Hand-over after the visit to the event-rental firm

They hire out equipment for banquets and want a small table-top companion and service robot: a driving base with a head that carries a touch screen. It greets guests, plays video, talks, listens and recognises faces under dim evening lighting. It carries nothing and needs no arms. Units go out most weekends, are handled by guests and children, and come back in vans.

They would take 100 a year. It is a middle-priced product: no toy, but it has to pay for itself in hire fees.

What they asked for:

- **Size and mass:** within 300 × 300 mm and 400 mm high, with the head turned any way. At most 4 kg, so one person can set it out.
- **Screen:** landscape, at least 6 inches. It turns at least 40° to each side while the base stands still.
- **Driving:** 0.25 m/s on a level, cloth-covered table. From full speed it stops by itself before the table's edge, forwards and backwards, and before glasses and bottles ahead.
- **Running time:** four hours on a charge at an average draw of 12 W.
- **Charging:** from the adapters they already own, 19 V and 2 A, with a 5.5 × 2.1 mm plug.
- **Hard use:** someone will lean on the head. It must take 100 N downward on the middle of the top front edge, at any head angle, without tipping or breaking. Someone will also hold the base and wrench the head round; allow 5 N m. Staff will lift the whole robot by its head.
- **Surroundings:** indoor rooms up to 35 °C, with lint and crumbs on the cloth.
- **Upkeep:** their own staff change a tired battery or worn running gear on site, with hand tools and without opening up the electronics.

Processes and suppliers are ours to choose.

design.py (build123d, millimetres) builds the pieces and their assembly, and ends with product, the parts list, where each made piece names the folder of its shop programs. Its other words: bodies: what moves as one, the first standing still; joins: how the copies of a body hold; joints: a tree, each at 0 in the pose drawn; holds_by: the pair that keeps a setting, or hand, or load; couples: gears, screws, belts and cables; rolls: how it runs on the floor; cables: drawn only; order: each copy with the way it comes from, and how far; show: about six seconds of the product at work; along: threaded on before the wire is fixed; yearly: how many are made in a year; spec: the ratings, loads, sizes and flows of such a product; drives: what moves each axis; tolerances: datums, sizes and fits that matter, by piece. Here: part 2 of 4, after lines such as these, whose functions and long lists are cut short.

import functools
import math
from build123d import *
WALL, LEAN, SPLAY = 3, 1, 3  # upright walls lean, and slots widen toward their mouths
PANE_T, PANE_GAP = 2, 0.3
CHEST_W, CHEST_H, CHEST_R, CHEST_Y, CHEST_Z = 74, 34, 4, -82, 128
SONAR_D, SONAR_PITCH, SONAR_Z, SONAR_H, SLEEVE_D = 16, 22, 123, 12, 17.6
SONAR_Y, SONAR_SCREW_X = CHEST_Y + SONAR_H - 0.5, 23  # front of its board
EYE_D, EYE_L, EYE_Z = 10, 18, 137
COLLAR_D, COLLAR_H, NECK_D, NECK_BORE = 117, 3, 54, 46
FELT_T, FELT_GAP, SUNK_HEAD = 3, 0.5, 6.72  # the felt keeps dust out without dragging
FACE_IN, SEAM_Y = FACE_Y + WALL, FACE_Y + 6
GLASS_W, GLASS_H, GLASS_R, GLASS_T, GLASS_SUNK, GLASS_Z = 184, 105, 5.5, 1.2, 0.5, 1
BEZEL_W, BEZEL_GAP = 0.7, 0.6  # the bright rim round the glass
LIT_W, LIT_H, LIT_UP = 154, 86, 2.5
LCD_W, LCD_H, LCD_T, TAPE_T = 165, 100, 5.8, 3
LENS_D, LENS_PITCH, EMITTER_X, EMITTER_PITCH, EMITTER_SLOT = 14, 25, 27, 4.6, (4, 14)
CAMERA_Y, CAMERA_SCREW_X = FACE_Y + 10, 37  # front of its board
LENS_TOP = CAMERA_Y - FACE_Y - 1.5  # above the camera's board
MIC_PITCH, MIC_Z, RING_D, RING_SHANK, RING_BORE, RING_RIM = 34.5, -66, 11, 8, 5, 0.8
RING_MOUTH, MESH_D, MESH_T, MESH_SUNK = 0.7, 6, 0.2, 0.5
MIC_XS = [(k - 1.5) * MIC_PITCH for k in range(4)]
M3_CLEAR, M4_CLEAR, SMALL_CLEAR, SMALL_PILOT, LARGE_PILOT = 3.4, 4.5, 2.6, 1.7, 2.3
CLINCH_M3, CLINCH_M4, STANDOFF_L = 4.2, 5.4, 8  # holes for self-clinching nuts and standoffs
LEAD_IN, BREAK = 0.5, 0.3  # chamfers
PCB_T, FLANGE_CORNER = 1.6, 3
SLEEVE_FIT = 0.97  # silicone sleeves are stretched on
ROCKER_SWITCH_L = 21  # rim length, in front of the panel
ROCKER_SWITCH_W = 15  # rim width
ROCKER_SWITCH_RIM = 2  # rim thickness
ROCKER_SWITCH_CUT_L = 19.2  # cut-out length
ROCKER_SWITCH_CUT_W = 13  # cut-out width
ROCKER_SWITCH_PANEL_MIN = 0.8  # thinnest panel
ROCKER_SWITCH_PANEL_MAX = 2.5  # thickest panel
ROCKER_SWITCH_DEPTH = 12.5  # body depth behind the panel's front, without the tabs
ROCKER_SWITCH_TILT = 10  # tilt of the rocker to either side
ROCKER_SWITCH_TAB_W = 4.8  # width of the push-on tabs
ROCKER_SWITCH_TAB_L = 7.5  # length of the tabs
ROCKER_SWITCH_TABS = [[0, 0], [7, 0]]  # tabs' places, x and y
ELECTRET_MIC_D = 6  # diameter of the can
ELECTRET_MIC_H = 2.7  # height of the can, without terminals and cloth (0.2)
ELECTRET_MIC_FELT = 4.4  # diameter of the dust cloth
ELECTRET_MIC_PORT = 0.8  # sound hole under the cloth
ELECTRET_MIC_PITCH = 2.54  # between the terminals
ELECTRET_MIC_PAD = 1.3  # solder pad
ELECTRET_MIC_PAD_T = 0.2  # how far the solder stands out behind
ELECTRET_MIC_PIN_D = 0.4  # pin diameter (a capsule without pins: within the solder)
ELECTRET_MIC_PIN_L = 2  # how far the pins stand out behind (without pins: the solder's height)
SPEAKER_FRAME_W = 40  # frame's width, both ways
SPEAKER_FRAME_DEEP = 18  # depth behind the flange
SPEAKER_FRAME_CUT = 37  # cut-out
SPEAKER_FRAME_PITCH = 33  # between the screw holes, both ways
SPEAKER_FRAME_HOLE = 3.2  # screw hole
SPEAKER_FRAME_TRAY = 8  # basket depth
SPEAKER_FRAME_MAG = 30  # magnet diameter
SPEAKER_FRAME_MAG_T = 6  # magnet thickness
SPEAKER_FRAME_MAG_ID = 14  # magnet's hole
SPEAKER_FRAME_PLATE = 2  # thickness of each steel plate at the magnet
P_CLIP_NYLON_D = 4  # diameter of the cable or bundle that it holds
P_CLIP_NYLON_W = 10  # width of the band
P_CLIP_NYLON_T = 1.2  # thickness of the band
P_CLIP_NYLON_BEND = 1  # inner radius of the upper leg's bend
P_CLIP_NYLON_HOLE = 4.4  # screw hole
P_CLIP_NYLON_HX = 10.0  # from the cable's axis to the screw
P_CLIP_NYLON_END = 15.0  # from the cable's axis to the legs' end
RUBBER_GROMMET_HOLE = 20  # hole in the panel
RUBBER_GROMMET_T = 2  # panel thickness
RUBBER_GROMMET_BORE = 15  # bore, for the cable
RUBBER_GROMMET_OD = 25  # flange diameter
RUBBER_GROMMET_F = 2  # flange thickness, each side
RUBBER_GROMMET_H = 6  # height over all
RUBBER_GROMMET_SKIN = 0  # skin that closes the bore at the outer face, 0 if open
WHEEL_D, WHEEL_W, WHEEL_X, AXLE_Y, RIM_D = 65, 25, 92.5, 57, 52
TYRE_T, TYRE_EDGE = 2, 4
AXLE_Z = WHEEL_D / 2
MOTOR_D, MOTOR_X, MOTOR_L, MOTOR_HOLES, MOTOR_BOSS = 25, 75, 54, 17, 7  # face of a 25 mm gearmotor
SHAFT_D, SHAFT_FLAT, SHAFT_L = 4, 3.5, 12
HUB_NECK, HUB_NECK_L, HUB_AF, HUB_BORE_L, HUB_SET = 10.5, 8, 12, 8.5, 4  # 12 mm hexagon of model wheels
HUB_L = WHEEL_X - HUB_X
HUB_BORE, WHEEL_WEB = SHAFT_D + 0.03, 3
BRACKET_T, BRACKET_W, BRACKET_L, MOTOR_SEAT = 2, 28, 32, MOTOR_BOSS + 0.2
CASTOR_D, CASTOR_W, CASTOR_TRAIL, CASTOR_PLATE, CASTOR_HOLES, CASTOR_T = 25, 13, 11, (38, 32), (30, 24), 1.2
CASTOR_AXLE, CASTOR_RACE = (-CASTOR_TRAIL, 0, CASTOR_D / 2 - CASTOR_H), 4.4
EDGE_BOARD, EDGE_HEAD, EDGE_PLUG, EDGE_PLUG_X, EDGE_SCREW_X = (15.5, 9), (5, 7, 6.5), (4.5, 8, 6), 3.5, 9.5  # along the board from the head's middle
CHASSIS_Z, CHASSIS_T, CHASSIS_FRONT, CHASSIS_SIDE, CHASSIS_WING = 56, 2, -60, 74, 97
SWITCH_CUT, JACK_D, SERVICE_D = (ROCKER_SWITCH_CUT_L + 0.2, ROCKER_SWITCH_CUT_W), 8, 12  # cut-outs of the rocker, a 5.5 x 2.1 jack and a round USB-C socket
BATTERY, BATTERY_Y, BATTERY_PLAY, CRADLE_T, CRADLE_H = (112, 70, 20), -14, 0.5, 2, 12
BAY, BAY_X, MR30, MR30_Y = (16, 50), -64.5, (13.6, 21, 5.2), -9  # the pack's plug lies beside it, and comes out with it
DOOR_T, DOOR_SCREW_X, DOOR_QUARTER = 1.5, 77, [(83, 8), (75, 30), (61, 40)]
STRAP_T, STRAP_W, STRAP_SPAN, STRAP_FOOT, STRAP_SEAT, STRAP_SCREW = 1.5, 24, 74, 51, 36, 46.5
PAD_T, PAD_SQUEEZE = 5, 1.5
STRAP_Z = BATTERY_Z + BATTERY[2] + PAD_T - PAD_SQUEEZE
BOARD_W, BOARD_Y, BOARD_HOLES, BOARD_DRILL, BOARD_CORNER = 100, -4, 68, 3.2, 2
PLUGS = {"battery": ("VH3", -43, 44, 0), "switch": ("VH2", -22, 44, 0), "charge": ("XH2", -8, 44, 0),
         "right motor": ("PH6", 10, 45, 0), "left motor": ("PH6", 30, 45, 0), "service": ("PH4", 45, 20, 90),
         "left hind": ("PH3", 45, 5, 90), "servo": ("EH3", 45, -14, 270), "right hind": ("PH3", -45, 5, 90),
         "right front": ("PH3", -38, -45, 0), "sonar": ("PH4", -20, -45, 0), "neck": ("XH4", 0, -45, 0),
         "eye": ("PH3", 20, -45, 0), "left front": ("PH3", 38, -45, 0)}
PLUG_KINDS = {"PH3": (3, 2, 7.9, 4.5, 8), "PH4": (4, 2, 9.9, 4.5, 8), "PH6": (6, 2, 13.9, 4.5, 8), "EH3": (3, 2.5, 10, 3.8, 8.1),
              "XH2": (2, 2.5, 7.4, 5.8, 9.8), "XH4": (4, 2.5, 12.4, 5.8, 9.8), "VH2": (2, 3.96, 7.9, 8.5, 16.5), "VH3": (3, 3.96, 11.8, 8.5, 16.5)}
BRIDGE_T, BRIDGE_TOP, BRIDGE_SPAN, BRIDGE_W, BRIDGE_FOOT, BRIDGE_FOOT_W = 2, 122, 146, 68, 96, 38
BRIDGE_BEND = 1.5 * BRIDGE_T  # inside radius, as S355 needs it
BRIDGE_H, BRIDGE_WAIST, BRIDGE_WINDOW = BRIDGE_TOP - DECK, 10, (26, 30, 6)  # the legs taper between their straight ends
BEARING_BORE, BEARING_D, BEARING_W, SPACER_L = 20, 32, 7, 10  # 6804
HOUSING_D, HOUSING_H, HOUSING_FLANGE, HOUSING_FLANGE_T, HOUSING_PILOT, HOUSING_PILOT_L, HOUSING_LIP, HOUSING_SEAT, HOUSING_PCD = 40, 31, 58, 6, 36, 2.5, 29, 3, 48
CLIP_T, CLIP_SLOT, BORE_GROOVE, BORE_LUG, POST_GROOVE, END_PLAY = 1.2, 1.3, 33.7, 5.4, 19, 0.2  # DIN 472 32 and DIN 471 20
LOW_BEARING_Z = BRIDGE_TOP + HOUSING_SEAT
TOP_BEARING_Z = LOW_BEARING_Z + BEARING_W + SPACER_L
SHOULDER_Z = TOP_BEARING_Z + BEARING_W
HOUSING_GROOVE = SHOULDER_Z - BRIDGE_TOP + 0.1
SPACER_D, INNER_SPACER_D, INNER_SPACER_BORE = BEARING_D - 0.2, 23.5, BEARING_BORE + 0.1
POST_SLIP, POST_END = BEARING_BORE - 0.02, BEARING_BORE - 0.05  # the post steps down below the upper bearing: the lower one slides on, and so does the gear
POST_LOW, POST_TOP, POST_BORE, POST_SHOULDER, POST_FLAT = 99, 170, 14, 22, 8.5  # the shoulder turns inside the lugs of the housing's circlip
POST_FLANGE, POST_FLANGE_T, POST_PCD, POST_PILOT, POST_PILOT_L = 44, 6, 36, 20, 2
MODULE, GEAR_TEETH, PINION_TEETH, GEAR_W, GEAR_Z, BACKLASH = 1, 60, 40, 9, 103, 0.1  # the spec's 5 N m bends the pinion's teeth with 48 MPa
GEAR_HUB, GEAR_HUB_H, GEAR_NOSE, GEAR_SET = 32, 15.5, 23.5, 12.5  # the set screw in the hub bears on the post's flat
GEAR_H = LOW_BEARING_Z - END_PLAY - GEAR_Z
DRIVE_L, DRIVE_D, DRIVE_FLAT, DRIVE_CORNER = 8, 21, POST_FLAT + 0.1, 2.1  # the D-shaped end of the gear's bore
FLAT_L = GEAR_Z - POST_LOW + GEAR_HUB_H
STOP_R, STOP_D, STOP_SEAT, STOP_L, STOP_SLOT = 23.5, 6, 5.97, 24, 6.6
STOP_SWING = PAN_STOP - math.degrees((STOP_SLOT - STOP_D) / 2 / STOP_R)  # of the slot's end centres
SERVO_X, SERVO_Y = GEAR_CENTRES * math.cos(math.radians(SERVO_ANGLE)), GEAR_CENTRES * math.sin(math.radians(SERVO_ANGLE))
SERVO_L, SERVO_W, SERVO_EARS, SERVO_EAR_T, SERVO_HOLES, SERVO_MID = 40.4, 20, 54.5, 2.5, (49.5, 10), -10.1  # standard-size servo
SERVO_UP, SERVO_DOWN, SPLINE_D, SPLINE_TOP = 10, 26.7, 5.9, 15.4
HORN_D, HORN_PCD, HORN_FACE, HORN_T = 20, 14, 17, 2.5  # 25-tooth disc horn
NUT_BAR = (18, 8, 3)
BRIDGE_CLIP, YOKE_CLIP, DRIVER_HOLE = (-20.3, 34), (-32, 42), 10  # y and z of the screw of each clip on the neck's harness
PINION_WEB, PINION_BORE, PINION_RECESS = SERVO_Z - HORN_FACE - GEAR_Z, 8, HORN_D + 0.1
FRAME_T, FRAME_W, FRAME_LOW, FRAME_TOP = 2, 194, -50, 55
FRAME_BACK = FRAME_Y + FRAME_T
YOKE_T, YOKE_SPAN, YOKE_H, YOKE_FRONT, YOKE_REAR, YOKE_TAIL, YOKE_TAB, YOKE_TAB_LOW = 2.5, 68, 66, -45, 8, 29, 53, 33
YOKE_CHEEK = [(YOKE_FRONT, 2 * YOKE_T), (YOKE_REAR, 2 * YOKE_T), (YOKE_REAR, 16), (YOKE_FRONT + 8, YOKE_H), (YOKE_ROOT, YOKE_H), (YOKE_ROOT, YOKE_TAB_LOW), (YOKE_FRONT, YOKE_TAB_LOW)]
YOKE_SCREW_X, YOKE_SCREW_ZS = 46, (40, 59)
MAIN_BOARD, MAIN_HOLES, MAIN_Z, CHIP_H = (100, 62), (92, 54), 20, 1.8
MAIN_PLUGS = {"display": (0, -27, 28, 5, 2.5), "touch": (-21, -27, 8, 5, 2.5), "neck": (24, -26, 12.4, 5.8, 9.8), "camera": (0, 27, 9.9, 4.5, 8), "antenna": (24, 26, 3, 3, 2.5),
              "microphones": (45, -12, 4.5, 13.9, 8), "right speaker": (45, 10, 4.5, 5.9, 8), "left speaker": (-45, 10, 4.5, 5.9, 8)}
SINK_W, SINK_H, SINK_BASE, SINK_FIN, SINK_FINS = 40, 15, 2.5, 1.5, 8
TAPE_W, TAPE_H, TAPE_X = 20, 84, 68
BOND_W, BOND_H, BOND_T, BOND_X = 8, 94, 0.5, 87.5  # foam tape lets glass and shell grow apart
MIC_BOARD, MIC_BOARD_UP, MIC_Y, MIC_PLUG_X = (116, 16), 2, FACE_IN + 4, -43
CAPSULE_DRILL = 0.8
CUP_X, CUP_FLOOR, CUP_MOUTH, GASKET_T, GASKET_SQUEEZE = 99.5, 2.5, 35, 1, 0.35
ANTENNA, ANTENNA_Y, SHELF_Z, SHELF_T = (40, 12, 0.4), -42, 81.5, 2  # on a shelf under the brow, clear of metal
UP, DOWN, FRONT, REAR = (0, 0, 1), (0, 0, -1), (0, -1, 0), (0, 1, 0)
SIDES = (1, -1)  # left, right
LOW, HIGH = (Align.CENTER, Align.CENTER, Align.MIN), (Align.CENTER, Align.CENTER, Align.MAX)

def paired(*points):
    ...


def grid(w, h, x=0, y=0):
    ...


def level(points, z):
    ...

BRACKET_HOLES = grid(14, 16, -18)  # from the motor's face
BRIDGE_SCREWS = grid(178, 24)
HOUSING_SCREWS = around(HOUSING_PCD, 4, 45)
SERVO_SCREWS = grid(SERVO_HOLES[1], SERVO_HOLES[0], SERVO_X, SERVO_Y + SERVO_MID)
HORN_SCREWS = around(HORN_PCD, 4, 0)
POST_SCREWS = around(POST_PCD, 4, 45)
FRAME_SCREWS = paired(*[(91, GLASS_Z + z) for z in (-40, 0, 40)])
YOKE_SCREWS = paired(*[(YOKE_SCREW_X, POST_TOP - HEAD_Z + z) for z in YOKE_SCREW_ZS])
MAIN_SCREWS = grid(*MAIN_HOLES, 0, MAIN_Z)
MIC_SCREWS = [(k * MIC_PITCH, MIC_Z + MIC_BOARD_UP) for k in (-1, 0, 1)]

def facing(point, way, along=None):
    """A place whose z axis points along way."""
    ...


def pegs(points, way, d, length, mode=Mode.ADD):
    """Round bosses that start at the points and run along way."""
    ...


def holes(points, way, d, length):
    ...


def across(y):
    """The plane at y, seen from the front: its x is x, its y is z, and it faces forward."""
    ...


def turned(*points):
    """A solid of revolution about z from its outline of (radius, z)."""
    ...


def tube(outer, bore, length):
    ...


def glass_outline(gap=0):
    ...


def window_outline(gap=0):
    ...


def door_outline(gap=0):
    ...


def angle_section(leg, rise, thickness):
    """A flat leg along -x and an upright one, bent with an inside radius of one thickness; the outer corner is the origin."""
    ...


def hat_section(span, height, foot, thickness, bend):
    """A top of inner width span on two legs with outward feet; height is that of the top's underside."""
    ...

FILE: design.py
def make_motor_bracket():
    """The origin is the middle of the motor's face, and the shaft points to +x."""
    top = CHASSIS_Z - AXLE_Z
    with BuildPart() as bracket:
        with BuildSketch(Plane((BRACKET_T, 0, top), x_dir=(1, 0, 0), z_dir=REAR)):
            add(angle_section(BRACKET_L, top, BRACKET_T))
        extrude(amount=BRACKET_W / 2, both=True)
        pegs([(0, 0, 0)], (1, 0, 0), BRACKET_W, BRACKET_T)
        fillet(bracket.edges().filter_by(Axis.Z).group_by(Axis.X)[0], FLANGE_CORNER)
        holes([(0, 0, 0)], (1, 0, 0), MOTOR_SEAT, BRACKET_T)
        holes([(0, side * MOTOR_HOLES / 2, 0) for side in SIDES], (1, 0, 0), M3_CLEAR, BRACKET_T)
        holes(level(BRACKET_HOLES, top), DOWN, CLINCH_M3, BRACKET_T)
    return bracket.part


def make_battery_door():
    with BuildPart() as door:
        with BuildSketch():
            add(door_outline())
            with Locations(*paired((DOOR_SCREW_X, 0))):
                Circle(M3_CLEAR / 2, mode=Mode.SUBTRACT)
        extrude(amount=DOOR_T)
    return door.part


def make_battery_strap():
    with BuildPart() as strap:
        with BuildSketch(Plane.YZ):
            add(hat_section(STRAP_SPAN, STRAP_Z - STRAP_SEAT, STRAP_FOOT, STRAP_T, STRAP_T))
        extrude(amount=STRAP_W / 2, both=True)
        fillet([e for e in strap.edges().filter_by(Axis.Z) if abs(e.center().Y) > STRAP_FOOT - 0.1], FLANGE_CORNER)
        holes([(0, end * STRAP_SCREW, 0) for end in SIDES], UP, M3_CLEAR, STRAP_T)
    return strap.part


def bridge_cutouts():
    with BuildSketch() as cutouts:
        Circle(HOUSING_PILOT / 2 + 0.1)
        with Locations(*HOUSING_SCREWS, *SERVO_SCREWS):
            Circle(M3_CLEAR / 2)
        with Locations((-STOP_R, 0)):
            Circle(STOP_D / 2 + 0.1)
        with Locations((SERVO_X, SERVO_Y + SERVO_MID)):
            Rectangle(SERVO_W + 0.6, SERVO_L + 0.6)
        with Locations((-SERVO_X, 0)):
            RectangleRounded(SERVO_W + 4, SERVO_L, 6)
    return cutouts.sketch


def make_neck_bridge():
    """Its feet are screwed from below, so that neck, head and body shell lift off the base as one."""
    half = [(BRIDGE_FOOT_W / 2, 0), (BRIDGE_FOOT_W / 2, BRIDGE_WAIST), (BRIDGE_W / 2, BRIDGE_H - BRIDGE_WAIST), (BRIDGE_W / 2, BRIDGE_H)]
    with BuildPart() as bridge:
        with BuildSketch(Plane.XZ):
            add(hat_section(BRIDGE_SPAN, BRIDGE_H - BRIDGE_T, BRIDGE_FOOT, BRIDGE_T, BRIDGE_BEND))
        extrude(amount=BRIDGE_W / 2, both=True)
        with BuildSketch(Plane.YZ):
            Polygon(*half, *[(-y, z) for y, z in half[::-1]], align=None)
            with Locations((0, BRIDGE_H / 2)):
                RectangleRounded(*BRIDGE_WINDOW, mode=Mode.SUBTRACT)
        extrude(amount=BRIDGE_FOOT, both=True, mode=Mode.INTERSECT)
        fillet([e for e in bridge.edges().filter_by(Axis.Z) if abs(e.center().X) > BRIDGE_FOOT - 0.1], FLANGE_CORNER)
        extrude(Pos(0, 0, BRIDGE_H) * bridge_cutouts(), BRIDGE_T, dir=DOWN, mode=Mode.SUBTRACT)
        holes([(-BRIDGE_SPAN / 2, *BRIDGE_CLIP)], (-1, 0, 0), CLINCH_M4, BRIDGE_T)
        holes(level(BRIDGE_SCREWS, 0), UP, CLINCH_M4, BRIDGE_T)
    return bridge.part


def yoke_base():
    with BuildSketch() as base:
        with Locations((0, YOKE_FRONT)):
            Rectangle(YOKE_SPAN - 2 * YOKE_T, YOKE_REAR - YOKE_FRONT, align=(Align.CENTER, Align.MIN))
        Circle(YOKE_TAIL)
        Circle(POST_PILOT / 2 + 0.1, mode=Mode.SUBTRACT)
        with Locations(*POST_SCREWS):
            Circle(M3_CLEAR / 2, mode=Mode.SUBTRACT)
    return base.sketch


def make_head_yoke():
    """A channel on the neck post; its two cheeks carry the head frame by their tabs."""
    inner = YOKE_SPAN / 2
    with BuildPart() as yoke:
        with BuildSketch(across(YOKE_REAR)):
            with Locations((inner + YOKE_T, 0)):
                add(angle_section(3 * YOKE_T, 3 * YOKE_T, YOKE_T))
        extrude(amount=YOKE_REAR - YOKE_FRONT)
        with BuildSketch(Plane.YZ.offset(inner)):
            Polygon(*YOKE_CHEEK, align=None)
        extrude(amount=YOKE_T)
        with BuildSketch(Plane((inner, FRAME_BACK, YOKE_H), x_dir=(-1, 0, 0), z_dir=DOWN)):
            add(angle_section(YOKE_TAB - inner, 3 * YOKE_T, YOKE_T))
        extrude(amount=YOKE_H - YOKE_TAB_LOW)
        fillet(yoke.edges().filter_by(Axis.Y).group_by(Axis.X)[-1], FLANGE_CORNER)
        holes([(YOKE_SCREW_X, FRAME_BACK, z) for z in YOKE_SCREW_ZS], REAR, M3_CLEAR, YOKE_T)
        mirror(about=Plane.YZ)
        extrude(yoke_base(), YOKE_T, dir=UP)
        for side, d in zip(SIDES, (DRIVER_HOLE, CLINCH_M4)):  # the clip's screw is reached through the other cheek
            holes([(side * inner, *YOKE_CLIP)], (side, 0, 0), d, YOKE_T)
    return yoke.part


def make_head_frame():
    with BuildPart() as frame:
        with BuildSketch():
            with Locations((0, FRAME_LOW)):
                RectangleRounded(FRAME_W, FRAME_TOP - FRAME_LOW, 6, align=(Align.CENTER, Align.MIN))
            with Locations((0, -28)):  # the display's ribbons pass here
                RectangleRounded(60, 26, 5, mode=Mode.SUBTRACT)
            with Locations((0, MAIN_Z)):
                RectangleRounded(72, 40, 8, mode=Mode.SUBTRACT)
            for points, d in ((FRAME_SCREWS, M3_CLEAR), (YOKE_SCREWS + MAIN_SCREWS, CLINCH_M3)):
                with Locations(*points):
                    Circle(d / 2, mode=Mode.SUBTRACT)
        extrude(amount=FRAME_T)
    return frame.part


def make_camera_window():
    with BuildPart() as window:
        with BuildSketch():
            add(window_outline())
            with Locations(*paired((LENS_PITCH / 2, 0))):
                Circle(LENS_D / 2 + 0.5, mode=Mode.SUBTRACT)
            with Locations(*paired((EMITTER_X, 0))):
                RectangleRounded(*EMITTER_SLOT, 0.5, mode=Mode.SUBTRACT)
        extrude(amount=PANE_T)
    return window.part


def make_chest_panel():
    with BuildPart() as panel:
        with BuildSketch():
            RectangleRounded(CHEST_W, CHEST_H, CHEST_R)
            with Locations(*paired((SONAR_PITCH / 2, SONAR_Z - CHEST_Z))):
                Circle(SLEEVE_D / 2 + 0.1, mode=Mode.SUBTRACT)
            with Locations((0, EYE_Z - CHEST_Z)):
                Circle(EYE_D / 2 + 0.3, mode=Mode.SUBTRACT)
        extrude(amount=PANE_T)
    return panel.part


def foam_strip(width, length, thickness):
    with BuildPart() as strip:
        with BuildSketch():
            RectangleRounded(width, length, 2)
        extrude(amount=thickness)
    return strip.part


def make_battery_pad():
    return foam_strip(STRAP_W, BATTERY[1] - 8, PAD_T)


def make_display_tape():
    return foam_strip(TAPE_W, TAPE_H, TAPE_T)


def make_glass_tape():
    return foam_strip(BOND_W, BOND_H, BOND_T)


def make_speaker_gasket():
    return tube(SPEAKER_FRAME_W, CUP_MOUTH, GASKET_T)


def make_felt_ring():
    return tube(NECK_D, NECK_BORE, FELT_T)


# ================================================================ Turned, milled and sawn

def make_neck_post():
    """Hollow for the harness; z = 0 is its lower end. The flat, at +x, drives it. Only the upper bearing's seat is tight."""
    tail, slip, seat, shoulder, flange, pilot, bore = (d / 2 for d in (POST_END, POST_SLIP, BEARING_BORE, POST_SHOULDER, POST_FLANGE, POST_PILOT, POST_BORE))
    groove, lower, upper, step, top = (z - POST_LOW for z in (GEAR_Z, LOW_BEARING_Z, TOP_BEARING_Z, SHOULDER_Z, POST_TOP))
    end = top + POST_PILOT_L
    with BuildPart() as post:
        add(turned((bore + LEAD_IN, 0), (tail - LEAD_IN, 0), (tail, LEAD_IN), (tail, groove - CLIP_SLOT), (POST_GROOVE / 2, groove - CLIP_SLOT), (POST_GROOVE / 2, groove),
                   (tail, groove), (tail, lower - LEAD_IN), (slip, lower), (slip, upper - LEAD_IN), (seat, upper), (seat, step), (shoulder, step), (shoulder, top - POST_FLANGE_T),
                   (flange - LEAD_IN, top - POST_FLANGE_T), (flange, top - POST_FLANGE_T + LEAD_IN), (flange, top - LEAD_IN), (flange - LEAD_IN, top),
                   (pilot, top), (pilot, end - LEAD_IN), (pilot - LEAD_IN, end), (bore + LEAD_IN, end), (bore, end - LEAD_IN), (bore, LEAD_IN)))
        with Locations((POST_FLAT, 0, 0)):
            Box(seat, 2 * seat, FLAT_L, align=(Align.MIN, Align.CENTER, Align.MIN), mode=Mode.SUBTRACT)
        holes(level(POST_SCREWS, top), DOWN, 3, POST_FLANGE_T)  # tapped M3
    return post.part


def make_bearing_housing():
    """One bore holds both bearings; z = 0 is the flange's underside."""
    bore, body, flange, pilot, lip = BEARING_D / 2, HOUSING_D / 2, HOUSING_FLANGE / 2, HOUSING_PILOT / 2, HOUSING_LIP / 2
    with BuildPart() as housing:
        add(turned((lip, -HOUSING_PILOT_L), (pilot - LEAD_IN, -HOUSING_PILOT_L), (pilot, LEAD_IN - HOUSING_PILOT_L), (pilot, 0), (flange - LEAD_IN, 0), (flange, LEAD_IN),
                   (flange, HOUSING_FLANGE_T - LEAD_IN), (flange - LEAD_IN, HOUSING_FLANGE_T), (body, HOUSING_FLANGE_T), (body, HOUSING_H - LEAD_IN), (body - LEAD_IN, HOUSING_H),
                   (bore + LEAD_IN, HOUSING_H), (bore, HOUSING_H - LEAD_IN), (bore, HOUSING_GROOVE + CLIP_SLOT), (BORE_GROOVE / 2, HOUSING_GROOVE + CLIP_SLOT),
                   (BORE_GROOVE / 2, HOUSING_GROOVE), (bore, HOUSING_GROOVE), (bore, HOUSING_SEAT), (lip, HOUSING_SEAT)))
        holes(level(HOUSING_SCREWS, 0), UP, 3, HOUSING_FLANGE_T)  # tapped M3
        holes([(-STOP_R, 0, 0)], UP, STOP_SEAT, HOUSING_FLANGE_T)  # reamed tight for the stop pin
    return housing.part


def make_bearing_spacer():
    bore, rim = HOUSING_LIP / 2, SPACER_D / 2
    return turned((bore, 0), (rim - BREAK, 0), (rim, BREAK), (rim, SPACER_L - BREAK), (rim - BREAK, SPACER_L), (bore, SPACER_L))


def make_inner_spacer():
    """Stands between the inner rings: with the lower ring on the press's anvil, the post goes in without loading the balls."""
    bore, rim = INNER_SPACER_BORE / 2, INNER_SPACER_D / 2
    return turned((bore + BREAK, 0), (rim, 0), (rim, SPACER_L), (bore + BREAK, SPACER_L), (bore, SPACER_L - BREAK), (bore, BREAK))


def spur_outline(teeth):
    """Involute teeth of 20 degrees, the first one on +x."""
    pitch, pressure = MODULE * teeth / 2, math.radians(20)
    base, root, tip = pitch * math.cos(pressure), pitch - 1.25 * MODULE, pitch + MODULE
    involute = lambda r: math.tan(a := math.acos(min(base / r, 1))) - a
    half = lambda r: (math.pi * MODULE / 2 - BACKLASH) / (2 * pitch) + involute(pitch) - involute(r)
    at = lambda r, a: (r * math.cos(a), r * math.sin(a))
    step, radii = 2 * math.pi / teeth, (root, pitch - MODULE / 4, tip)
    with BuildSketch() as outline:
        with BuildLine():
            for mid in (k * step for k in range(teeth)):
                for side in SIDES:
                    ThreePointArc(*[at(r, mid + side * half(r)) for r in radii])
                ThreePointArc(*[at(tip, mid + k * half(tip)) for k in (-1, 0, 1)])
                ThreePointArc(at(root, mid + half(root)), at(root, mid + step / 2), at(root, mid + step - half(root)))
        make_face()
    return outline.sketch


def drive_hole():
    with BuildSketch() as hole:
        Circle(DRIVE_D / 2)
        split(bisect_by=Plane.YZ.offset(DRIVE_FLAT), keep=Keep.BOTTOM)
        fillet([v for v in hole.vertices() if v.X > POST_FLAT], DRIVE_CORNER)
    return hole.sketch


def stop_slot():
    with BuildSketch() as slot:
        SlotArc(CenterArc((0, 0), STOP_R, 90 - STOP_SWING, 2 * STOP_SWING, mode=Mode.PRIVATE), STOP_SLOT)
    return slot.sketch


def make_pan_gear():
    """The hub's bore centres it, the D below drives the post, a set screw at +x takes up the play, and the ends of the curved slot are the hard stops."""
    bore, hub, nose = BEARING_BORE / 2, GEAR_HUB / 2, GEAR_NOSE / 2  # the nose bears on the inner ring only
    with BuildPart() as gear:
        extrude(spur_outline(GEAR_TEETH), GEAR_W, dir=UP)
        add(turned((0, GEAR_W), (hub, GEAR_W), (hub, GEAR_HUB_H), (nose, GEAR_HUB_H), (nose, GEAR_H), (0, GEAR_H)))
        add(turned((0, DRIVE_L), (bore, DRIVE_L), (bore, GEAR_H - LEAD_IN), (bore + LEAD_IN, GEAR_H), (0, GEAR_H)), mode=Mode.SUBTRACT)
        extrude(drive_hole(), DRIVE_L, dir=UP, mode=Mode.SUBTRACT)
        extrude(stop_slot(), GEAR_W, dir=UP, mode=Mode.SUBTRACT)
        holes([(0, 0, GEAR_SET)], (1, 0, 0), 3, hub)  # tapped M3
    return gear.part


def make_pan_pinion():
    with BuildPart() as pinion:
        extrude(spur_outline(PINION_TEETH), GEAR_W, dir=UP)
        holes([(0, 0, PINION_WEB)], UP, PINION_RECESS, GEAR_W)  # centres on the horn
        Hole(PINION_BORE / 2)
        holes(level(HORN_SCREWS, 0), UP, M3_CLEAR, GEAR_W)
    return pinion.part


def make_wheel_hub():
    """z = 0 faces the motor; the set screw, at +y, bears on the shaft's flat."""
    with BuildPart() as hub:
        with BuildSketch(Plane.XY.offset(HUB_NECK_L)):
            RegularPolygon(HUB_AF / 2, 6, major_radius=False)
        extrude(amount=HUB_L - HUB_NECK_L)
        Cylinder(HUB_NECK / 2, HUB_NECK_L, align=LOW)
        add(turned((0, 0), (HUB_NECK / 2 - LEAD_IN, 0), (HUB_AF, HUB_AF - HUB_NECK / 2 + LEAD_IN), (HUB_AF, HUB_L - HUB_AF / 2), (HUB_AF / 2, HUB_L), (0, HUB_L)), mode=Mode.INTERSECT)
        holes([(0, 0, 0)], UP, HUB_BORE, HUB_BORE_L)
        holes([(0, 0, 0)], UP, 3, HUB_L)  # tapped M3 from the far end
        add(turned((0, 0), (SHAFT_D / 2 + BREAK, 0), (0, SHAFT_D / 2 + BREAK)), mode=Mode.SUBTRACT)
        holes([(0, 0, HUB_SET)], REAR, 3, HUB_AF)  # tapped M3
    return hub.part


def make_microphone_ring():
    bore, rim, shank = RING_BORE / 2, RING_D / 2, RING_SHANK / 2
    return turned((MESH_D / 2, -WALL), (shank - BREAK, -WALL), (shank, BREAK - WALL), (shank, 0), (rim, 0), (rim, RING_RIM - BREAK), (rim - BREAK, RING_RIM),
                  (bore + RING_MOUTH, RING_RIM), (bore, RING_RIM - RING_MOUTH), (bore, -MESH_SUNK), (MESH_D / 2, -MESH_SUNK))


def make_nut_bar():
    """Takes two of the servo's screws under the bridge."""
    with BuildPart() as bar:
        Box(*NUT_BAR, align=HIGH)
        holes(level(paired((SERVO_HOLES[1] / 2, 0)), 0), DOWN, 3, NUT_BAR[2])  # tapped M3
    return bar.part


def sink_section():
    pitch = (SINK_W - SINK_FIN) / (SINK_FINS - 1)
    fins = [(x + u, z) for x in (SINK_W / 2 - k * pitch for k in range(SINK_FINS)) for u, z in ((0, SINK_BASE), (0, SINK_H), (-SINK_FIN, SINK_H), (-SINK_FIN, SINK_BASE))]
    return [(-SINK_W / 2, 0), (SINK_W / 2, 0), *fins[1:-1]]


def make_heat_sink():
    with BuildPart() as sink:
        with BuildSketch():
            Polygon(*sink_section(), align=None)
        extrude(amount=SINK_W / 2, both=True)
    return sink.part


# ================================================================ Circuit boards

def board(size, points, d):
    with BuildPart() as bare:
        with BuildSketch():
            RectangleRounded(*size, BOARD_CORNER)
            with Locations(*points):
                Circle(d / 2, mode=Mode.SUBTRACT)
        extrude(amount=PCB_T)
    return bare.part


def make_motion_board():
    with BuildPart() as bare:
        add(board((BOARD_W, BOARD_W), grid(BOARD_HOLES, BOARD_HOLES), BOARD_DRILL))
        for kind, x, y, _ in PLUGS.values():
            if kind.startswith("VH"):  # power pins
                ways, pitch, *_ = PLUG_KINDS[kind]
                holes([(x + (k - (ways - 1) / 2) * pitch, y, 0) for k in range(ways)], UP, 1.7, PCB_T)
    return bare.part


def make_microphone_board():
    with BuildPart() as strip:
        add(board(MIC_BOARD, [(x, 0) for x, _ in MIC_SCREWS], SMALL_CLEAR))
        holes([(x + side * ELECTRET_MIC_PITCH / 2, -MIC_BOARD_UP, 0) for x in MIC_XS for side in SIDES], UP, CAPSULE_DRILL, PCB_T)
    return strip.part


# ================================================================ Bought units

def make_gearmotor():
    """The face lies on z = 0; behind the can are the encoder's board, magnet and plug."""
    with BuildPart() as motor:
        Cylinder(MOTOR_D / 2, 23, align=HIGH)
        Cylinder(MOTOR_D / 2 - 0.3, MOTOR_L, align=HIGH)
        Cylinder(MOTOR_BOSS / 2, 2.5, align=LOW)
        with Locations((0, 0, -MOTOR_L)):
            Cylinder(4, 2, align=HIGH)
        with Locations((0, 0, -MOTOR_L - 2)):
            Cylinder(MOTOR_D / 2 - 0.5, PCB_T, align=HIGH)
            Cylinder(7, 8, align=HIGH)
            with Locations((0, 10, 0)):
                Box(14, 5, 9, align=HIGH)
        holes([(0, 0, -5)], UP, SHAFT_D + 0.06, 10)
        holes(level(paired((MOTOR_HOLES / 2, 0)), 0), DOWN, 3, 5)
    return motor.part


def make_gearmotor_shaft():
    with BuildPart() as shaft:
        pegs([(0, 0, -4.9)], UP, SHAFT_D, SHAFT_L + 4.9)
        chamfer(shaft.edges().group_by(Axis.Z)[-1], 0.4)
        with Locations((0, SHAFT_FLAT - SHAFT_D / 2, 4)):
            Box(SHAFT_D, SHAFT_D, SHAFT_L, align=(Align.CENTER, Align.MIN, Align.MIN), mode=Mode.SUBTRACT)
    return shaft.part


def make_wheel_rim():
    with BuildPart() as rim:
        with Locations((0, 0, -WHEEL_W / 2)):
            add(tube(RIM_D, RIM_D - 4, WHEEL_W))
        Cylinder(RIM_D / 2 - 1, WHEEL_WEB, align=LOW)
        Cylinder(9.5, 6, align=HIGH)
        with BuildSketch():
            RegularPolygon(HUB_AF / 2 + 0.05, 6, major_radius=False)
        extrude(amount=-6, mode=Mode.SUBTRACT)
        Hole(M3_CLEAR / 2)
        with PolarLocations(16.5, 6):
            Hole(5.5)
    return rim.part


def tyre_form(inset=0):
    with BuildPart() as form:
        Cylinder(WHEEL_D / 2 - inset, WHEEL_W - 2 * inset)
        fillet(form.edges().filter_by(GeomType.CIRCLE), TYRE_EDGE - inset)
        Hole(RIM_D / 2)
    return form.part


def make_tyre():
    """A thin rubber carcass over the sponge liner."""
    with BuildPart() as tyre:
        add(tyre_form())
        add(tyre_form(TYRE_T), mode=Mode.SUBTRACT)
    return tyre.part


def make_tyre_liner():
    return tyre_form(TYRE_T)


def make_castor_plate():
    with BuildPart() as plate:
        with BuildSketch():
            RectangleRounded(*CASTOR_PLATE, 4)
            with Locations(*grid(*CASTOR_HOLES)):
                Circle(1.8, mode=Mode.SUBTRACT)
        extrude(amount=-CASTOR_T)
        Cylinder(11, CASTOR_RACE - 0.1, align=HIGH)  # ball race
        Cylinder(2.5, CASTOR_RACE + 2, align=HIGH)  # king pin and its head
        pegs([(0, 0, -CASTOR_RACE - CASTOR_T - 0.1)], DOWN, 8, 1.2)
    return plate.part


def make_castor_fork():
    x, _, z = CASTOR_AXLE
    inner = CASTOR_W / 2 + 0.5
    with BuildPart() as fork:
        pegs([(0, 0, -CASTOR_RACE)], DOWN, 23, CASTOR_T)
        for side in SIDES:
            with BuildSketch(across(side * (inner + CASTOR_T / 2))):
                Polygon((-8, -CASTOR_RACE), (x - 4, z + 1), (x + 3.5, z - 2), (8, -CASTOR_RACE - 3), (8, -CASTOR_RACE), align=None)
                with Locations((x, z)):
                    Circle(4.2)
            extrude(amount=CASTOR_T / 2, both=True)
            with Locations(facing((x, side * (inner + CASTOR_T), z), (0, side, 0))):
                Cone(3, 1.8, 1, align=LOW)  # the axle's riveted head
        pegs([(x, -inner, z)], REAR, 4, 2 * inner)
        holes([(0, 0, 0)], DOWN, 5.2, 2 * CASTOR_RACE)
    return fork.part


def make_castor_wheel():
    return turned((2.05, -CASTOR_W / 2), (4, -CASTOR_W / 2), (4.5, -4), (8, -4), (8.5, -CASTOR_W / 2), (9.5, -CASTOR_W / 2),
                  (9.5, CASTOR_W / 2), (8.5, CASTOR_W / 2), (8, 4), (4.5, 4), (4, CASTOR_W / 2), (2.05, CASTOR_W / 2))


def make_castor_tyre():
    with BuildPart() as tyre:
        Cylinder(CASTOR_D / 2, CASTOR_W)
        fillet(tyre.edges().filter_by(GeomType.CIRCLE), 2.5)
        Hole(9.5)
    return tyre.part


def make_edge_sensor():
    """The head looks along -z from one end of the board; the plug is on its back."""
    with BuildPart() as sensor:
        with Locations((-EDGE_HEAD[0] / 2, 0)):
            Box(*EDGE_BOARD, PCB_T, align=(Align.MIN, Align.CENTER, Align.MIN))
        Box(*EDGE_HEAD, align=HIGH)
        with Locations((EDGE_PLUG_X, 0, PCB_T)):
            Box(*EDGE_PLUG, align=LOW)
        holes([(EDGE_SCREW_X, 0, 0)], UP, SMALL_CLEAR, PCB_T)
    return sensor.part


def make_battery():
    with BuildPart() as pack:
        Box(*BATTERY, align=LOW)
        fillet(pack.edges().filter_by(Axis.Y), 8)
    return pack.part


def make_battery_plug():
    """An MR30 pair, mated; its two cut corners key it."""
    with BuildPart() as pair:
        Box(*MR30, align=LOW)
        chamfer(pair.edges().filter_by(Axis.Y).group_by(Axis.X)[0], 1.5)
    return pair.part


def make_charge_jack():
    with BuildPart() as jack:
        add(turned((0, -13), (3.25, -13), (3.25, -8), (JACK_D / 2, -8), (JACK_D / 2, 0), (5, 0), (5, 2), (2.8, 2), (2.8, -7), (1, -7), (1, 1), (0, 1)))
    return jack.part


def hex_nut(flats, bore, height):
    with BuildPart() as nut:
        with BuildSketch():
            RegularPolygon(flats / 2, 6, major_radius=False, rotation=30)
            Circle(bore / 2, mode=Mode.SUBTRACT)
        extrude(amount=height)
    return nut.part


def make_jack_nut():
    return hex_nut(10, JACK_D, 2)


def make_service_port():
    with BuildPart() as port:
        Cylinder(7.5, 1.5, align=LOW)
        Cylinder(SERVICE_D / 2, 16, align=HIGH)
        with BuildSketch(Plane.XY.offset(1.5)):
            SlotOverall(8.4, 2.6)  # USB-C
        extrude(amount=-7, mode=Mode.SUBTRACT)
    return port.part


def make_port_nut():
    return hex_nut(14, SERVICE_D, 2.5)


def plug(kind):
    """A header with its plug in place, centred on its pins; a rib in the header's slot keys it."""
    ways, pitch, length, depth, height = PLUG_KINDS[kind]
    with BuildPart() as pair:
        Box(length, depth, 0.7 * height, align=LOW)
        Box(length - 1.4, depth - 1.2, height, align=LOW)
        with Locations((0, -depth / 2, 1.5)):
            Box((ways - 1) * pitch, 1, height, align=LOW, mode=Mode.SUBTRACT)
            Box(1, 1, height - 1.5, align=(Align.CENTER, Align.MIN, Align.MIN))
        with Locations((0, 0, height)), GridLocations(pitch, 0, ways, 1):
            Box(pitch - 0.6, 1.6, 1, align=HIGH, mode=Mode.SUBTRACT)
    return pair.part


def make_sensor_plug():
    return plug("PH3")


def make_signal_plug():
    return plug("PH4")


def make_six_way_plug():
    return plug("PH6")


def make_servo_plug():
    return plug("EH3")


def make_charge_plug():
    return plug("XH2")


def make_neck_plug():
    return plug("XH4")


def make_power_plug():
    return plug("VH2")


def make_supply_plug():
    return plug("VH3")


def make_pan_servo():
    """The ears' underside lies on z = 0, and the output points to +z."""
    with BuildPart() as case:
        with Locations((SERVO_MID, 0, -SERVO_DOWN)):
            Box(SERVO_L, SERVO_W, SERVO_UP + SERVO_DOWN, align=LOW)
        fillet(case.edges().filter_by(Axis.Z), 1)
        with BuildSketch():
            with Locations((SERVO_MID, 0)):
                RectangleRounded(SERVO_EARS, SERVO_W, 1.6)
                with Locations(*grid(*SERVO_HOLES)):
                    Circle(1.8, mode=Mode.SUBTRACT)  # in their eyelets
        extrude(amount=SERVO_EAR_T)
        pegs([(0, 0, SERVO_UP)], UP, 13, 1.6)
        holes([(0, 0, SERVO_UP - 0.5)], UP, SPLINE_D + 0.1, 3)
    return case.part


def make_servo_output():
    with BuildPart() as output:
        pegs([(0, 0, SPLINE_TOP)], DOWN, SPLINE_D, SPLINE_TOP - SERVO_UP + 0.4)
        holes([(0, 0, SPLINE_TOP)], DOWN, 3, 5.2)
    return output.part


def make_servo_horn():
    with BuildPart() as horn:
        pegs([(0, 0, HORN_FACE)], DOWN, HORN_D, HORN_T)
        pegs([(0, 0, HORN_FACE)], DOWN, 9, 4.9)
        holes([(0, 0, SPLINE_TOP)], DOWN, SPLINE_D, 5)
        holes([(0, 0, HORN_FACE)], DOWN, 3.2, 5)
        holes(level(HORN_SCREWS, HORN_FACE), DOWN, 3, HORN_T)
    return horn.part


def make_bearing_inner():
    return tube(23.8, BEARING_BORE, BEARING_W)


def make_bearing_outer():
    return tube(BEARING_D, 24, BEARING_W)


def circlip(outer, inner, lug_r, gap):
    """A split ring with two eyes for the pliers."""
    eyes = paired((gap / 2 + 2, -math.sqrt(lug_r**2 - (gap / 2 + 2) ** 2)))
    with BuildPart() as ring:
        with BuildSketch():
            Circle(outer / 2)
            Circle(inner / 2, mode=Mode.SUBTRACT)
            with Locations(*eyes):
                Circle(2)
                Circle(0.9, mode=Mode.SUBTRACT)
            Rectangle(gap + 0.2, outer, align=(Align.CENTER, Align.MAX), mode=Mode.SUBTRACT)
        extrude(amount=CLIP_T)
    return ring.part


def make_post_circlip():
    return circlip(POST_GROOVE + 4.6, POST_GROOVE, POST_GROOVE / 2 + 2.6, 3.6)


def make_housing_circlip():
    return circlip(BORE_GROOVE, BORE_GROOVE - 5.6, BORE_GROOVE / 2 - BORE_LUG + 2, 6.6)

def make_stop_pin():
    r, end = STOP_D / 2, STOP_D / 10
    return turned((0, 0), (r - end, 0), (r, end), (r, STOP_L - end), (r - end, STOP_L), (0, STOP_L))


def make_display_glass():
    """The black border of the touch glass; z = 0 is its back."""
    with BuildPart() as glass:
        with BuildSketch():
            add(glass_outline())
            with Locations((0, LIT_UP)):
                Rectangle(LIT_W, LIT_H, mode=Mode.SUBTRACT)
        extrude(amount=GLASS_T)
    return glass.part


def make_display_bezel():
    with BuildPart() as bezel:
        with BuildSketch():
            add(glass_outline(BEZEL_W))
            add(glass_outline(), mode=Mode.SUBTRACT)
        extrude(amount=GLASS_T)
    return bezel.part


def make_display_panel():
    with BuildPart() as panel:
        Box(LCD_W, LCD_H, LCD_T, align=HIGH)
        with Locations((0, LIT_UP)):
            Box(LIT_W, LIT_H, GLASS_T, align=LOW)
    return panel.part


def make_camera_module():
    with BuildPart() as camera:
        Box(80, 16, PCB_T, align=HIGH)
        with Locations(*paired((LENS_PITCH / 2, 0))):
            Box(LENS_D + 1, LENS_D + 1, 3, align=LOW)
            add(turned((0, 0), (LENS_D / 2, 0), (LENS_D / 2, LENS_TOP), (LENS_D / 2 - 1.2, LENS_TOP), (4.5, LENS_TOP - 1.5), (0, LENS_TOP - 1.5)))
        with Locations(*paired((EMITTER_X, 0))):
            Box(EMITTER_SLOT[0] + 1, EMITTER_SLOT[1] + 1, LENS_TOP - 1, align=LOW)
        with Locations((0, -3, -PCB_T)):
            Box(9, 4.5, 5, align=HIGH)  # plug
        holes(level(paired((CAMERA_SCREW_X, 0)), 0), DOWN, SMALL_CLEAR, PCB_T)
    return camera.part


def dome(d, height):
    with BuildPart() as part:
        with BuildSketch(Plane.XZ):
            with BuildLine():
                TangentArc((0, height), (d / 2, 0.3), tangent=(1, 0))
                Polyline((d / 2, 0.3), (d / 2, 0), (0, 0), (0, height))
            make_face()
        revolve(axis=Axis.Z)
    return part.part


def make_camera_lens():
    return dome(8.5, 1.8)


def make_infrared_emitter():
    return dome(3, 1.7)


def make_sonar_board():
    with BuildPart() as sonar:
        Box(2 * SONAR_SCREW_X + 6, SONAR_D, PCB_T, align=HIGH)
        with Locations((0, -3, -PCB_T)):
            Box(10, 4.5, 8, align=HIGH)  # plug
        holes(level(paired((SONAR_SCREW_X, 0)), 0), DOWN, SMALL_CLEAR, PCB_T)
    return sonar.part


def make_sonar_transducer():
    return turned((0, 0), (SONAR_D / 2, 0), (SONAR_D / 2, SONAR_H - 0.4), (SONAR_D / 2 - 0.4, SONAR_H), (SONAR_D / 2 - 1.4, SONAR_H), (SONAR_D / 2 - 1.4, SONAR_H - 3), (0, SONAR_H - 3))


def make_transducer_screen():
    return turned((0, 0), (SONAR_D / 2 - 1.4, 0), (SONAR_D / 2 - 1.4, 2.4), (SONAR_D / 2 - 2, 2.4), (3.5, 0.6), (2.5, 0.6), (0, 1.4))


def make_sonar_sleeve():
    return tube(SLEEVE_D, SLEEVE_FIT * SONAR_D, SONAR_H - 0.6)


def make_infrared_eye():
    with BuildPart() as eye:
        Cylinder(EYE_D / 2, EYE_L, align=LOW)
        holes([(0, 0, EYE_L)], DOWN, EYE_D - 2, 1.5)
        with Locations((0, 0, EYE_L - 1.5)):
            add(dome(5, 1.3))
    return eye.part


def make_microphone_mesh():
    with BuildPart() as mesh:
        Cylinder(MESH_D / 2 - 0.1, MESH_T, align=HIGH)
    return mesh.part


def make_microphone_boot():
    return tube(RING_SHANK + 1, SLEEVE_FIT * ELECTRET_MIC_D, MIC_Y - FACE_IN + 0.5)


def make_main_board():
    """Processor in the middle, plugs along the edges."""
    w, h = MAIN_BOARD
    with BuildPart() as computer:
        add(board(MAIN_BOARD, grid(*MAIN_HOLES), BOARD_DRILL))
        with Locations((0, 0, PCB_T)):
            Box(19, 19, CHIP_H, align=LOW)
            with GridLocations(50, 14, 2, 2):
                Box(13, 9, 1.2, align=LOW)  # memory, radio and sound chips
            for x, y, length, depth, height in MAIN_PLUGS.values():
                with Locations((x, y)):
                    Box(length, depth, height, align=LOW)
    return computer.part


def make_antenna():
    with BuildPart() as antenna:
        Box(*ANTENNA, align=HIGH)
    return antenna.part


# ================================================================ Catalogue units

def make_rocker_switch_housing():
    with BuildPart() as housing:
        with Locations((0, 0, ROCKER_SWITCH_RIM / 2)):
            Box(ROCKER_SWITCH_L, ROCKER_SWITCH_W, ROCKER_SWITCH_RIM)
        fillet(housing.edges().filter_by(Axis.Z), 1)
        chamfer(housing.faces().sort_by(Axis.Z)[-1].edges(), 0.5)
        with Locations((0, 0, -ROCKER_SWITCH_DEPTH / 2)):
            Box(ROCKER_SWITCH_CUT_L - 0.3, ROCKER_SWITCH_CUT_W - 0.3, ROCKER_SWITCH_DEPTH)
        with BuildSketch(Plane.XZ):  # snap wedges at both ends; their slopes take every panel thickness
            end = ROCKER_SWITCH_CUT_L / 2 - 0.2
            Polygon((end, -ROCKER_SWITCH_PANEL_MIN), (end + 0.75, -ROCKER_SWITCH_PANEL_MAX - 0.4), (end, -ROCKER_SWITCH_DEPTH * 0.65), align=None)
            mirror(about=Plane.YZ)
        extrude(amount=ROCKER_SWITCH_CUT_W * 0.22, both=True)
        with Locations((0, 0, -2.5 - ROCKER_SWITCH_L / 10)):  # well for the rocker
            Box(ROCKER_SWITCH_CUT_L - 2.3, ROCKER_SWITCH_CUT_W - 1.7, ROCKER_SWITCH_L, align=(Align.CENTER, Align.CENTER, Align.MIN), mode=Mode.SUBTRACT)
        with Locations(Location((0, 0, ROCKER_SWITCH_RIM / 2), (90, 0, 0))):
            Cylinder(0.65, ROCKER_SWITCH_CUT_W - 0.8, mode=Mode.SUBTRACT)  # the rocker's pivots snap in here
        with Locations(*[(x, y, -ROCKER_SWITCH_DEPTH - ROCKER_SWITCH_TAB_L / 2) for x, y in ROCKER_SWITCH_TABS]):
            Box(0.8, ROCKER_SWITCH_TAB_W, ROCKER_SWITCH_TAB_L)
        with Locations(*[Location((x, y, -ROCKER_SWITCH_DEPTH - ROCKER_SWITCH_TAB_L * 0.6), (0, 90, 0)) for x, y in ROCKER_SWITCH_TABS]):
            Cylinder(ROCKER_SWITCH_TAB_W / 7, 2, mode=Mode.SUBTRACT)
    return housing.part


def make_rocker_switch_rocker():
    r, slope = ROCKER_SWITCH_CUT_L / 2 - 1.3, math.tan(math.radians(ROCKER_SWITCH_TILT))
    top = ROCKER_SWITCH_RIM / 2 + 0.3  # height of the V's bottom above the pivot
    with BuildPart() as level:
        with BuildSketch(Plane.XZ):
            Circle(r)
            Polygon((0, top), (r, top + r * slope), (r, -2), (-r, -2), (-r, top + r * slope), align=None, mode=Mode.INTERSECT)
        extrude(amount=ROCKER_SWITCH_CUT_W / 2 - 1, both=True)
        with Locations(Location((0, 0, 0), (90, 0, 0))):
            Cylinder(0.6, ROCKER_SWITCH_CUT_W - 0.9)
        with BuildSketch(Plane(Location((0.55 * r, 0, top + 0.55 * r * slope), (0, -ROCKER_SWITCH_TILT, 0)))):
            Rectangle(r * 0.4, 0.6)  # I: on
        extrude(amount=-0.2, mode=Mode.SUBTRACT)
        with BuildSketch(Plane(Location((-0.55 * r, 0, top + 0.55 * r * slope), (0, ROCKER_SWITCH_TILT, 0)))):
            Circle(r * 0.2)  # O: off
            Circle(r * 0.2 - 0.5, mode=Mode.SUBTRACT)
        extrude(amount=-0.2, mode=Mode.SUBTRACT)
    with BuildPart() as rocker:  # drawn off, its O end pressed
        with Locations(Location((0, 0, ROCKER_SWITCH_RIM / 2), (0, -ROCKER_SWITCH_TILT, 0))):
            add(level.part)
    return rocker.part


def make_electret_mic_can():
    with BuildPart() as can:
        Cylinder(ELECTRET_MIC_D / 2, ELECTRET_MIC_H, align=(Align.CENTER, Align.CENTER, Align.MIN))
        fillet(can.edges().group_by(Axis.Z)[-1], 0.25)
        fillet(can.edges().group_by(Axis.Z)[0], 0.15)  # the edge is rolled over the board
        Cylinder(ELECTRET_MIC_D / 2 - 0.6, 0.2, align=(Align.CENTER, Align.CENTER, Align.MIN), mode=Mode.SUBTRACT)
        with Locations((0, 0, 0.2)):
            Cylinder(ELECTRET_MIC_D / 2 - 0.2, ELECTRET_MIC_H - 0.4, align=(Align.CENTER, Align.CENTER, Align.MIN), mode=Mode.SUBTRACT)
        with Locations((0, 0, ELECTRET_MIC_H)):
            Cylinder(ELECTRET_MIC_PORT / 2, 1, mode=Mode.SUBTRACT)
    return can.part


def make_electret_mic_cloth():
    with BuildPart() as cloth:
        with Locations((0, 0, ELECTRET_MIC_H)):
            Cylinder(ELECTRET_MIC_FELT / 2, 0.2, align=(Align.CENTER, Align.CENTER, Align.MIN))
    return cloth.part


def make_electret_mic_board():
    with BuildPart() as board:
        with Locations((0, 0, 0.2)):
            Cylinder(ELECTRET_MIC_D / 2 - 0.2, 0.4, align=(Align.CENTER, Align.CENTER, Align.MIN))
    return board.part


def make_electret_mic_terminals():
    with BuildPart() as terminals:
        with Locations((-ELECTRET_MIC_PITCH / 2, 0, 0.2), (ELECTRET_MIC_PITCH / 2, 0, 0.2)):
            Cylinder(ELECTRET_MIC_PAD / 2, ELECTRET_MIC_PAD_T + 0.2, align=(Align.CENTER, Align.CENTER, Align.MAX))
            Cylinder(ELECTRET_MIC_PIN_D / 2, ELECTRET_MIC_PIN_L + 0.2, align=(Align.CENTER, Align.CENTER, Align.MAX))
        with Locations((ELECTRET_MIC_PITCH / 2, 0, 0.2)):  # the track that joins ground to the can
            Box(ELECTRET_MIC_D / 2 - 0.6 - ELECTRET_MIC_PITCH / 2, ELECTRET_MIC_PAD / 2, 0.05, align=(Align.MIN, Align.CENTER, Align.MAX))
    return terminals.part


def make_speaker_frame_frame():
    a, b = SPEAKER_FRAME_CUT / 2 - 1.5, min(SPEAKER_FRAME_MAG / 2 + 3, SPEAKER_FRAME_CUT / 2 - 2)
    with BuildPart() as frame:
        with BuildSketch(Plane.XZ):  # 0.8 mm sheet, pressed to a bowl
            with BuildLine():
                Polyline((0, -SPEAKER_FRAME_TRAY), (b, -SPEAKER_FRAME_TRAY), (a + 0.9, 0), (a + 0.9, 0.8), (a, 0.8), (b - 0.9, -SPEAKER_FRAME_TRAY + 0.8), (0, -SPEAKER_FRAME_TRAY + 0.8), close=True)
            make_face()
        revolve(axis=Axis.Z)
        with PolarLocations((a + b) / 2, 4):
            with Locations((0, 0, -SPEAKER_FRAME_TRAY * 0.48)):
                Box(12, SPEAKER_FRAME_CUT * 0.42, SPEAKER_FRAME_TRAY * 0.5, mode=Mode.SUBTRACT)  # windows behind the cone
        with BuildSketch():
            with BuildSketch(mode=Mode.PRIVATE) as rounds:
                Circle(SPEAKER_FRAME_W / 2)
                with GridLocations(SPEAKER_FRAME_PITCH, SPEAKER_FRAME_PITCH, 2, 2):
                    Circle(SPEAKER_FRAME_HOLE)
            make_hull(rounds.sketch.edges())
            Circle(a, mode=Mode.SUBTRACT)
            with GridLocations(SPEAKER_FRAME_PITCH, SPEAKER_FRAME_PITCH, 2, 2):
                Circle(SPEAKER_FRAME_HOLE / 2, mode=Mode.SUBTRACT)
        extrude(amount=0.8)
        with Locations((0, 0, -SPEAKER_FRAME_TRAY), (0, 0, -SPEAKER_FRAME_TRAY - SPEAKER_FRAME_PLATE - SPEAKER_FRAME_MAG_T)):
            Cylinder(SPEAKER_FRAME_MAG / 2 - 1, SPEAKER_FRAME_PLATE, align=(Align.CENTER, Align.CENTER, Align.MAX))
        with Locations((0, 0, -SPEAKER_FRAME_TRAY)):
            Cylinder(SPEAKER_FRAME_MAG_ID / 2 - 2, SPEAKER_FRAME_DEEP - SPEAKER_FRAME_TRAY, align=(Align.CENTER, Align.CENTER, Align.MAX))  # the pole
    return frame.part


def make_speaker_frame_magnet():
    with BuildPart() as magnet:
        with Locations((0, 0, -SPEAKER_FRAME_TRAY - SPEAKER_FRAME_PLATE)):
            Cylinder(SPEAKER_FRAME_MAG / 2, SPEAKER_FRAME_MAG_T, align=(Align.CENTER, Align.CENTER, Align.MAX))
            Cylinder(SPEAKER_FRAME_MAG_ID / 2, SPEAKER_FRAME_MAG_T, align=(Align.CENTER, Align.CENTER, Align.MAX), mode=Mode.SUBTRACT)
        chamfer(magnet.edges().filter_by(GeomType.CIRCLE), 0.5)
    return magnet.part


def make_speaker_frame_cone():
    a, c, low, roll = SPEAKER_FRAME_CUT / 2 - 1.5, SPEAKER_FRAME_MAG_ID / 2 - 1.4, -SPEAKER_FRAME_TRAY + 2.5, 0.08 * SPEAKER_FRAME_W
    with BuildPart() as cone:
        with BuildSketch(Plane.XZ):  # edge, half-round roll, cone and dust cap: one curve drawn twice, 0.4 mm apart
            with BuildLine():
                for z in (0.8, 1.2):
                    Line((a + 1.5, z), (a - 0.5, z))
                    ThreePointArc((a - 0.5, z), (a - 0.5 - roll / 2, z + 0.35 * roll), (a - 0.5 - roll, z))
                    Line((a - 0.5 - roll, z), (c, low + z))
                    ThreePointArc((c, low + z), (c / 2, low + z + 0.26 * c), (0, low + z + 0.35 * c))
                Line((a + 1.5, 0.8), (a + 1.5, 1.2))
                Line((0, low + 0.35 * c + 0.8), (0, low + 0.35 * c + 1.2))
            make_face()
        revolve(axis=Axis.Z)
        with BuildSketch(Plane.XY.offset(0.8)):  # the card ring that holds the edge down
            Circle(SPEAKER_FRAME_W / 2 - 0.5)
            Circle(a + 0.5, mode=Mode.SUBTRACT)
            with GridLocations(SPEAKER_FRAME_PITCH, SPEAKER_FRAME_PITCH, 2, 2):
                Circle(SPEAKER_FRAME_HOLE, mode=Mode.SUBTRACT)
        extrude(amount=1.2)
    return cone.part


def make_speaker_frame_terminals():
    inner = SPEAKER_FRAME_MAG / 2 - 0.9
    long = min(SPEAKER_FRAME_CUT / 2 - 0.8, SPEAKER_FRAME_MAG / 2 + 8) - inner  # so that the tags pass the cut-out
    with BuildPart() as terminals:
        with Locations((0, -inner, -SPEAKER_FRAME_TRAY)):
            Box(10, 2.8, 1, align=(Align.CENTER, Align.MAX, Align.MAX))  # fibre board under the bowl's floor
        with Locations((-3, -inner, -SPEAKER_FRAME_TRAY - 1), (3, -inner, -SPEAKER_FRAME_TRAY - 1)):
            Box(2.4, long, 0.5, align=(Align.CENTER, Align.MAX, Align.MAX))
    return terminals.part


def make_p_clip_nylon_band():
    r, b = P_CLIP_NYLON_D / 2 + P_CLIP_NYLON_T / 2, P_CLIP_NYLON_BEND + P_CLIP_NYLON_T / 2  # to the middle of the band: the loop, the upper leg's bend
    zl, zu = r + P_CLIP_NYLON_T / 2, 1.5 * P_CLIP_NYLON_T + 0.2
    fall = math.asin((zl - zu - b) / (r + b))
    xb = (r + b) * math.cos(fall)
    deg = math.degrees(fall)
    with BuildPart() as band:
        with BuildLine(Plane.XZ) as path:
            Line((P_CLIP_NYLON_END, P_CLIP_NYLON_T / 2), (0, P_CLIP_NYLON_T / 2))
            CenterArc((0, zl), r, -90, -270 - deg)
            CenterArc((xb, zu + b), b, 180 - deg, 90 + deg)
            Line((xb, zu), (P_CLIP_NYLON_END, zu))
        with BuildSketch(Plane(origin=(P_CLIP_NYLON_END, 0, P_CLIP_NYLON_T / 2), x_dir=(0, 1, 0), z_dir=(-1, 0, 0))):
            Rectangle(P_CLIP_NYLON_W, P_CLIP_NYLON_T)
        sweep(path=path.line)
        with Locations((P_CLIP_NYLON_HX, 0)):
            Cylinder(P_CLIP_NYLON_HOLE / 2, 10, mode=Mode.SUBTRACT)
        fillet(band.edges().filter_by(Axis.Z).group_by(Axis.X)[-1], 0.4 * P_CLIP_NYLON_W)  # the legs' rounded ends
    return band.part


def make_rubber_grommet_grommet():
    with BuildPart() as grommet:
        with Locations((0, 0, RUBBER_GROMMET_F / 2), (0, 0, -RUBBER_GROMMET_T - RUBBER_GROMMET_F / 2)):
            Cylinder(RUBBER_GROMMET_OD / 2, RUBBER_GROMMET_F)
        fillet(grommet.edges(), 0.4 * RUBBER_GROMMET_F)
        with Locations((0, 0, -RUBBER_GROMMET_T / 2)):
            Cylinder(RUBBER_GROMMET_HOLE / 2, RUBBER_GROMMET_T)  # the groove that the panel sits in
        with Locations((0, 0, RUBBER_GROMMET_F - RUBBER_GROMMET_SKIN)):
            Cylinder(RUBBER_GROMMET_BORE / 2, RUBBER_GROMMET_H - RUBBER_GROMMET_SKIN, align=(Align.CENTER, Align.CENTER, Align.MAX), mode=Mode.SUBTRACT)
        rims = grommet.edges().filter_by(GeomType.CIRCLE).filter_by(lambda e: abs(e.radius - RUBBER_GROMMET_BORE / 2) < 0.01).sort_by(Axis.Z)
        fillet(rims[:1] if RUBBER_GROMMET_SKIN else rims, 0.2 * RUBBER_GROMMET_F)
    return grommet.part


# ================================================================ Standard fasteners

def pan_screw(d, length, head, height, point=0):
    with BuildPart() as screw:
        tip = [(0.3, -length), (d / 2, point - length)] if point else [(0.38 * d, -length), (d / 2, 0.12 * d - length)]
        add(turned((0, -length), *tip, (d / 2, 0), (head / 2, 0), (head / 2, 0.45 * height), (0.3 * head, height), (0, height)))
        for turn in (0, 90):  # cross recess
            with Locations(Location((0, 0, height), turn)):
                Box(0.5 * head, 0.12 * head, 0.55 * height, align=HIGH, mode=Mode.SUBTRACT)
    return screw.part


def make_m3x6():
    return pan_screw(3, 6, 5.6, 2.4)


def make_m3x8():
    return pan_screw(3, 8, 5.6, 2.4)


def make_m4x8():
    return pan_screw(4, 8, 8, 3.1)


def make_small_tapping_screw():
    return pan_screw(2.2, 6.5, 4.2, 1.8, 1.8)


def make_large_tapping_screw():
    return pan_screw(2.9, 9.5, 5.5, 2.4, 2.3)


def make_countersunk_screw():
    with BuildPart() as screw:
        add(turned((0, -8), (1.15, -8), (1.5, -7.65), (1.5, 1.5 - SUNK_HEAD / 2), (SUNK_HEAD / 2, 0), (0, 0)))
        with BuildSketch():
            RegularPolygon(1, 6, major_radius=False)
        extrude(amount=-1.1, mode=Mode.SUBTRACT)
    return screw.part
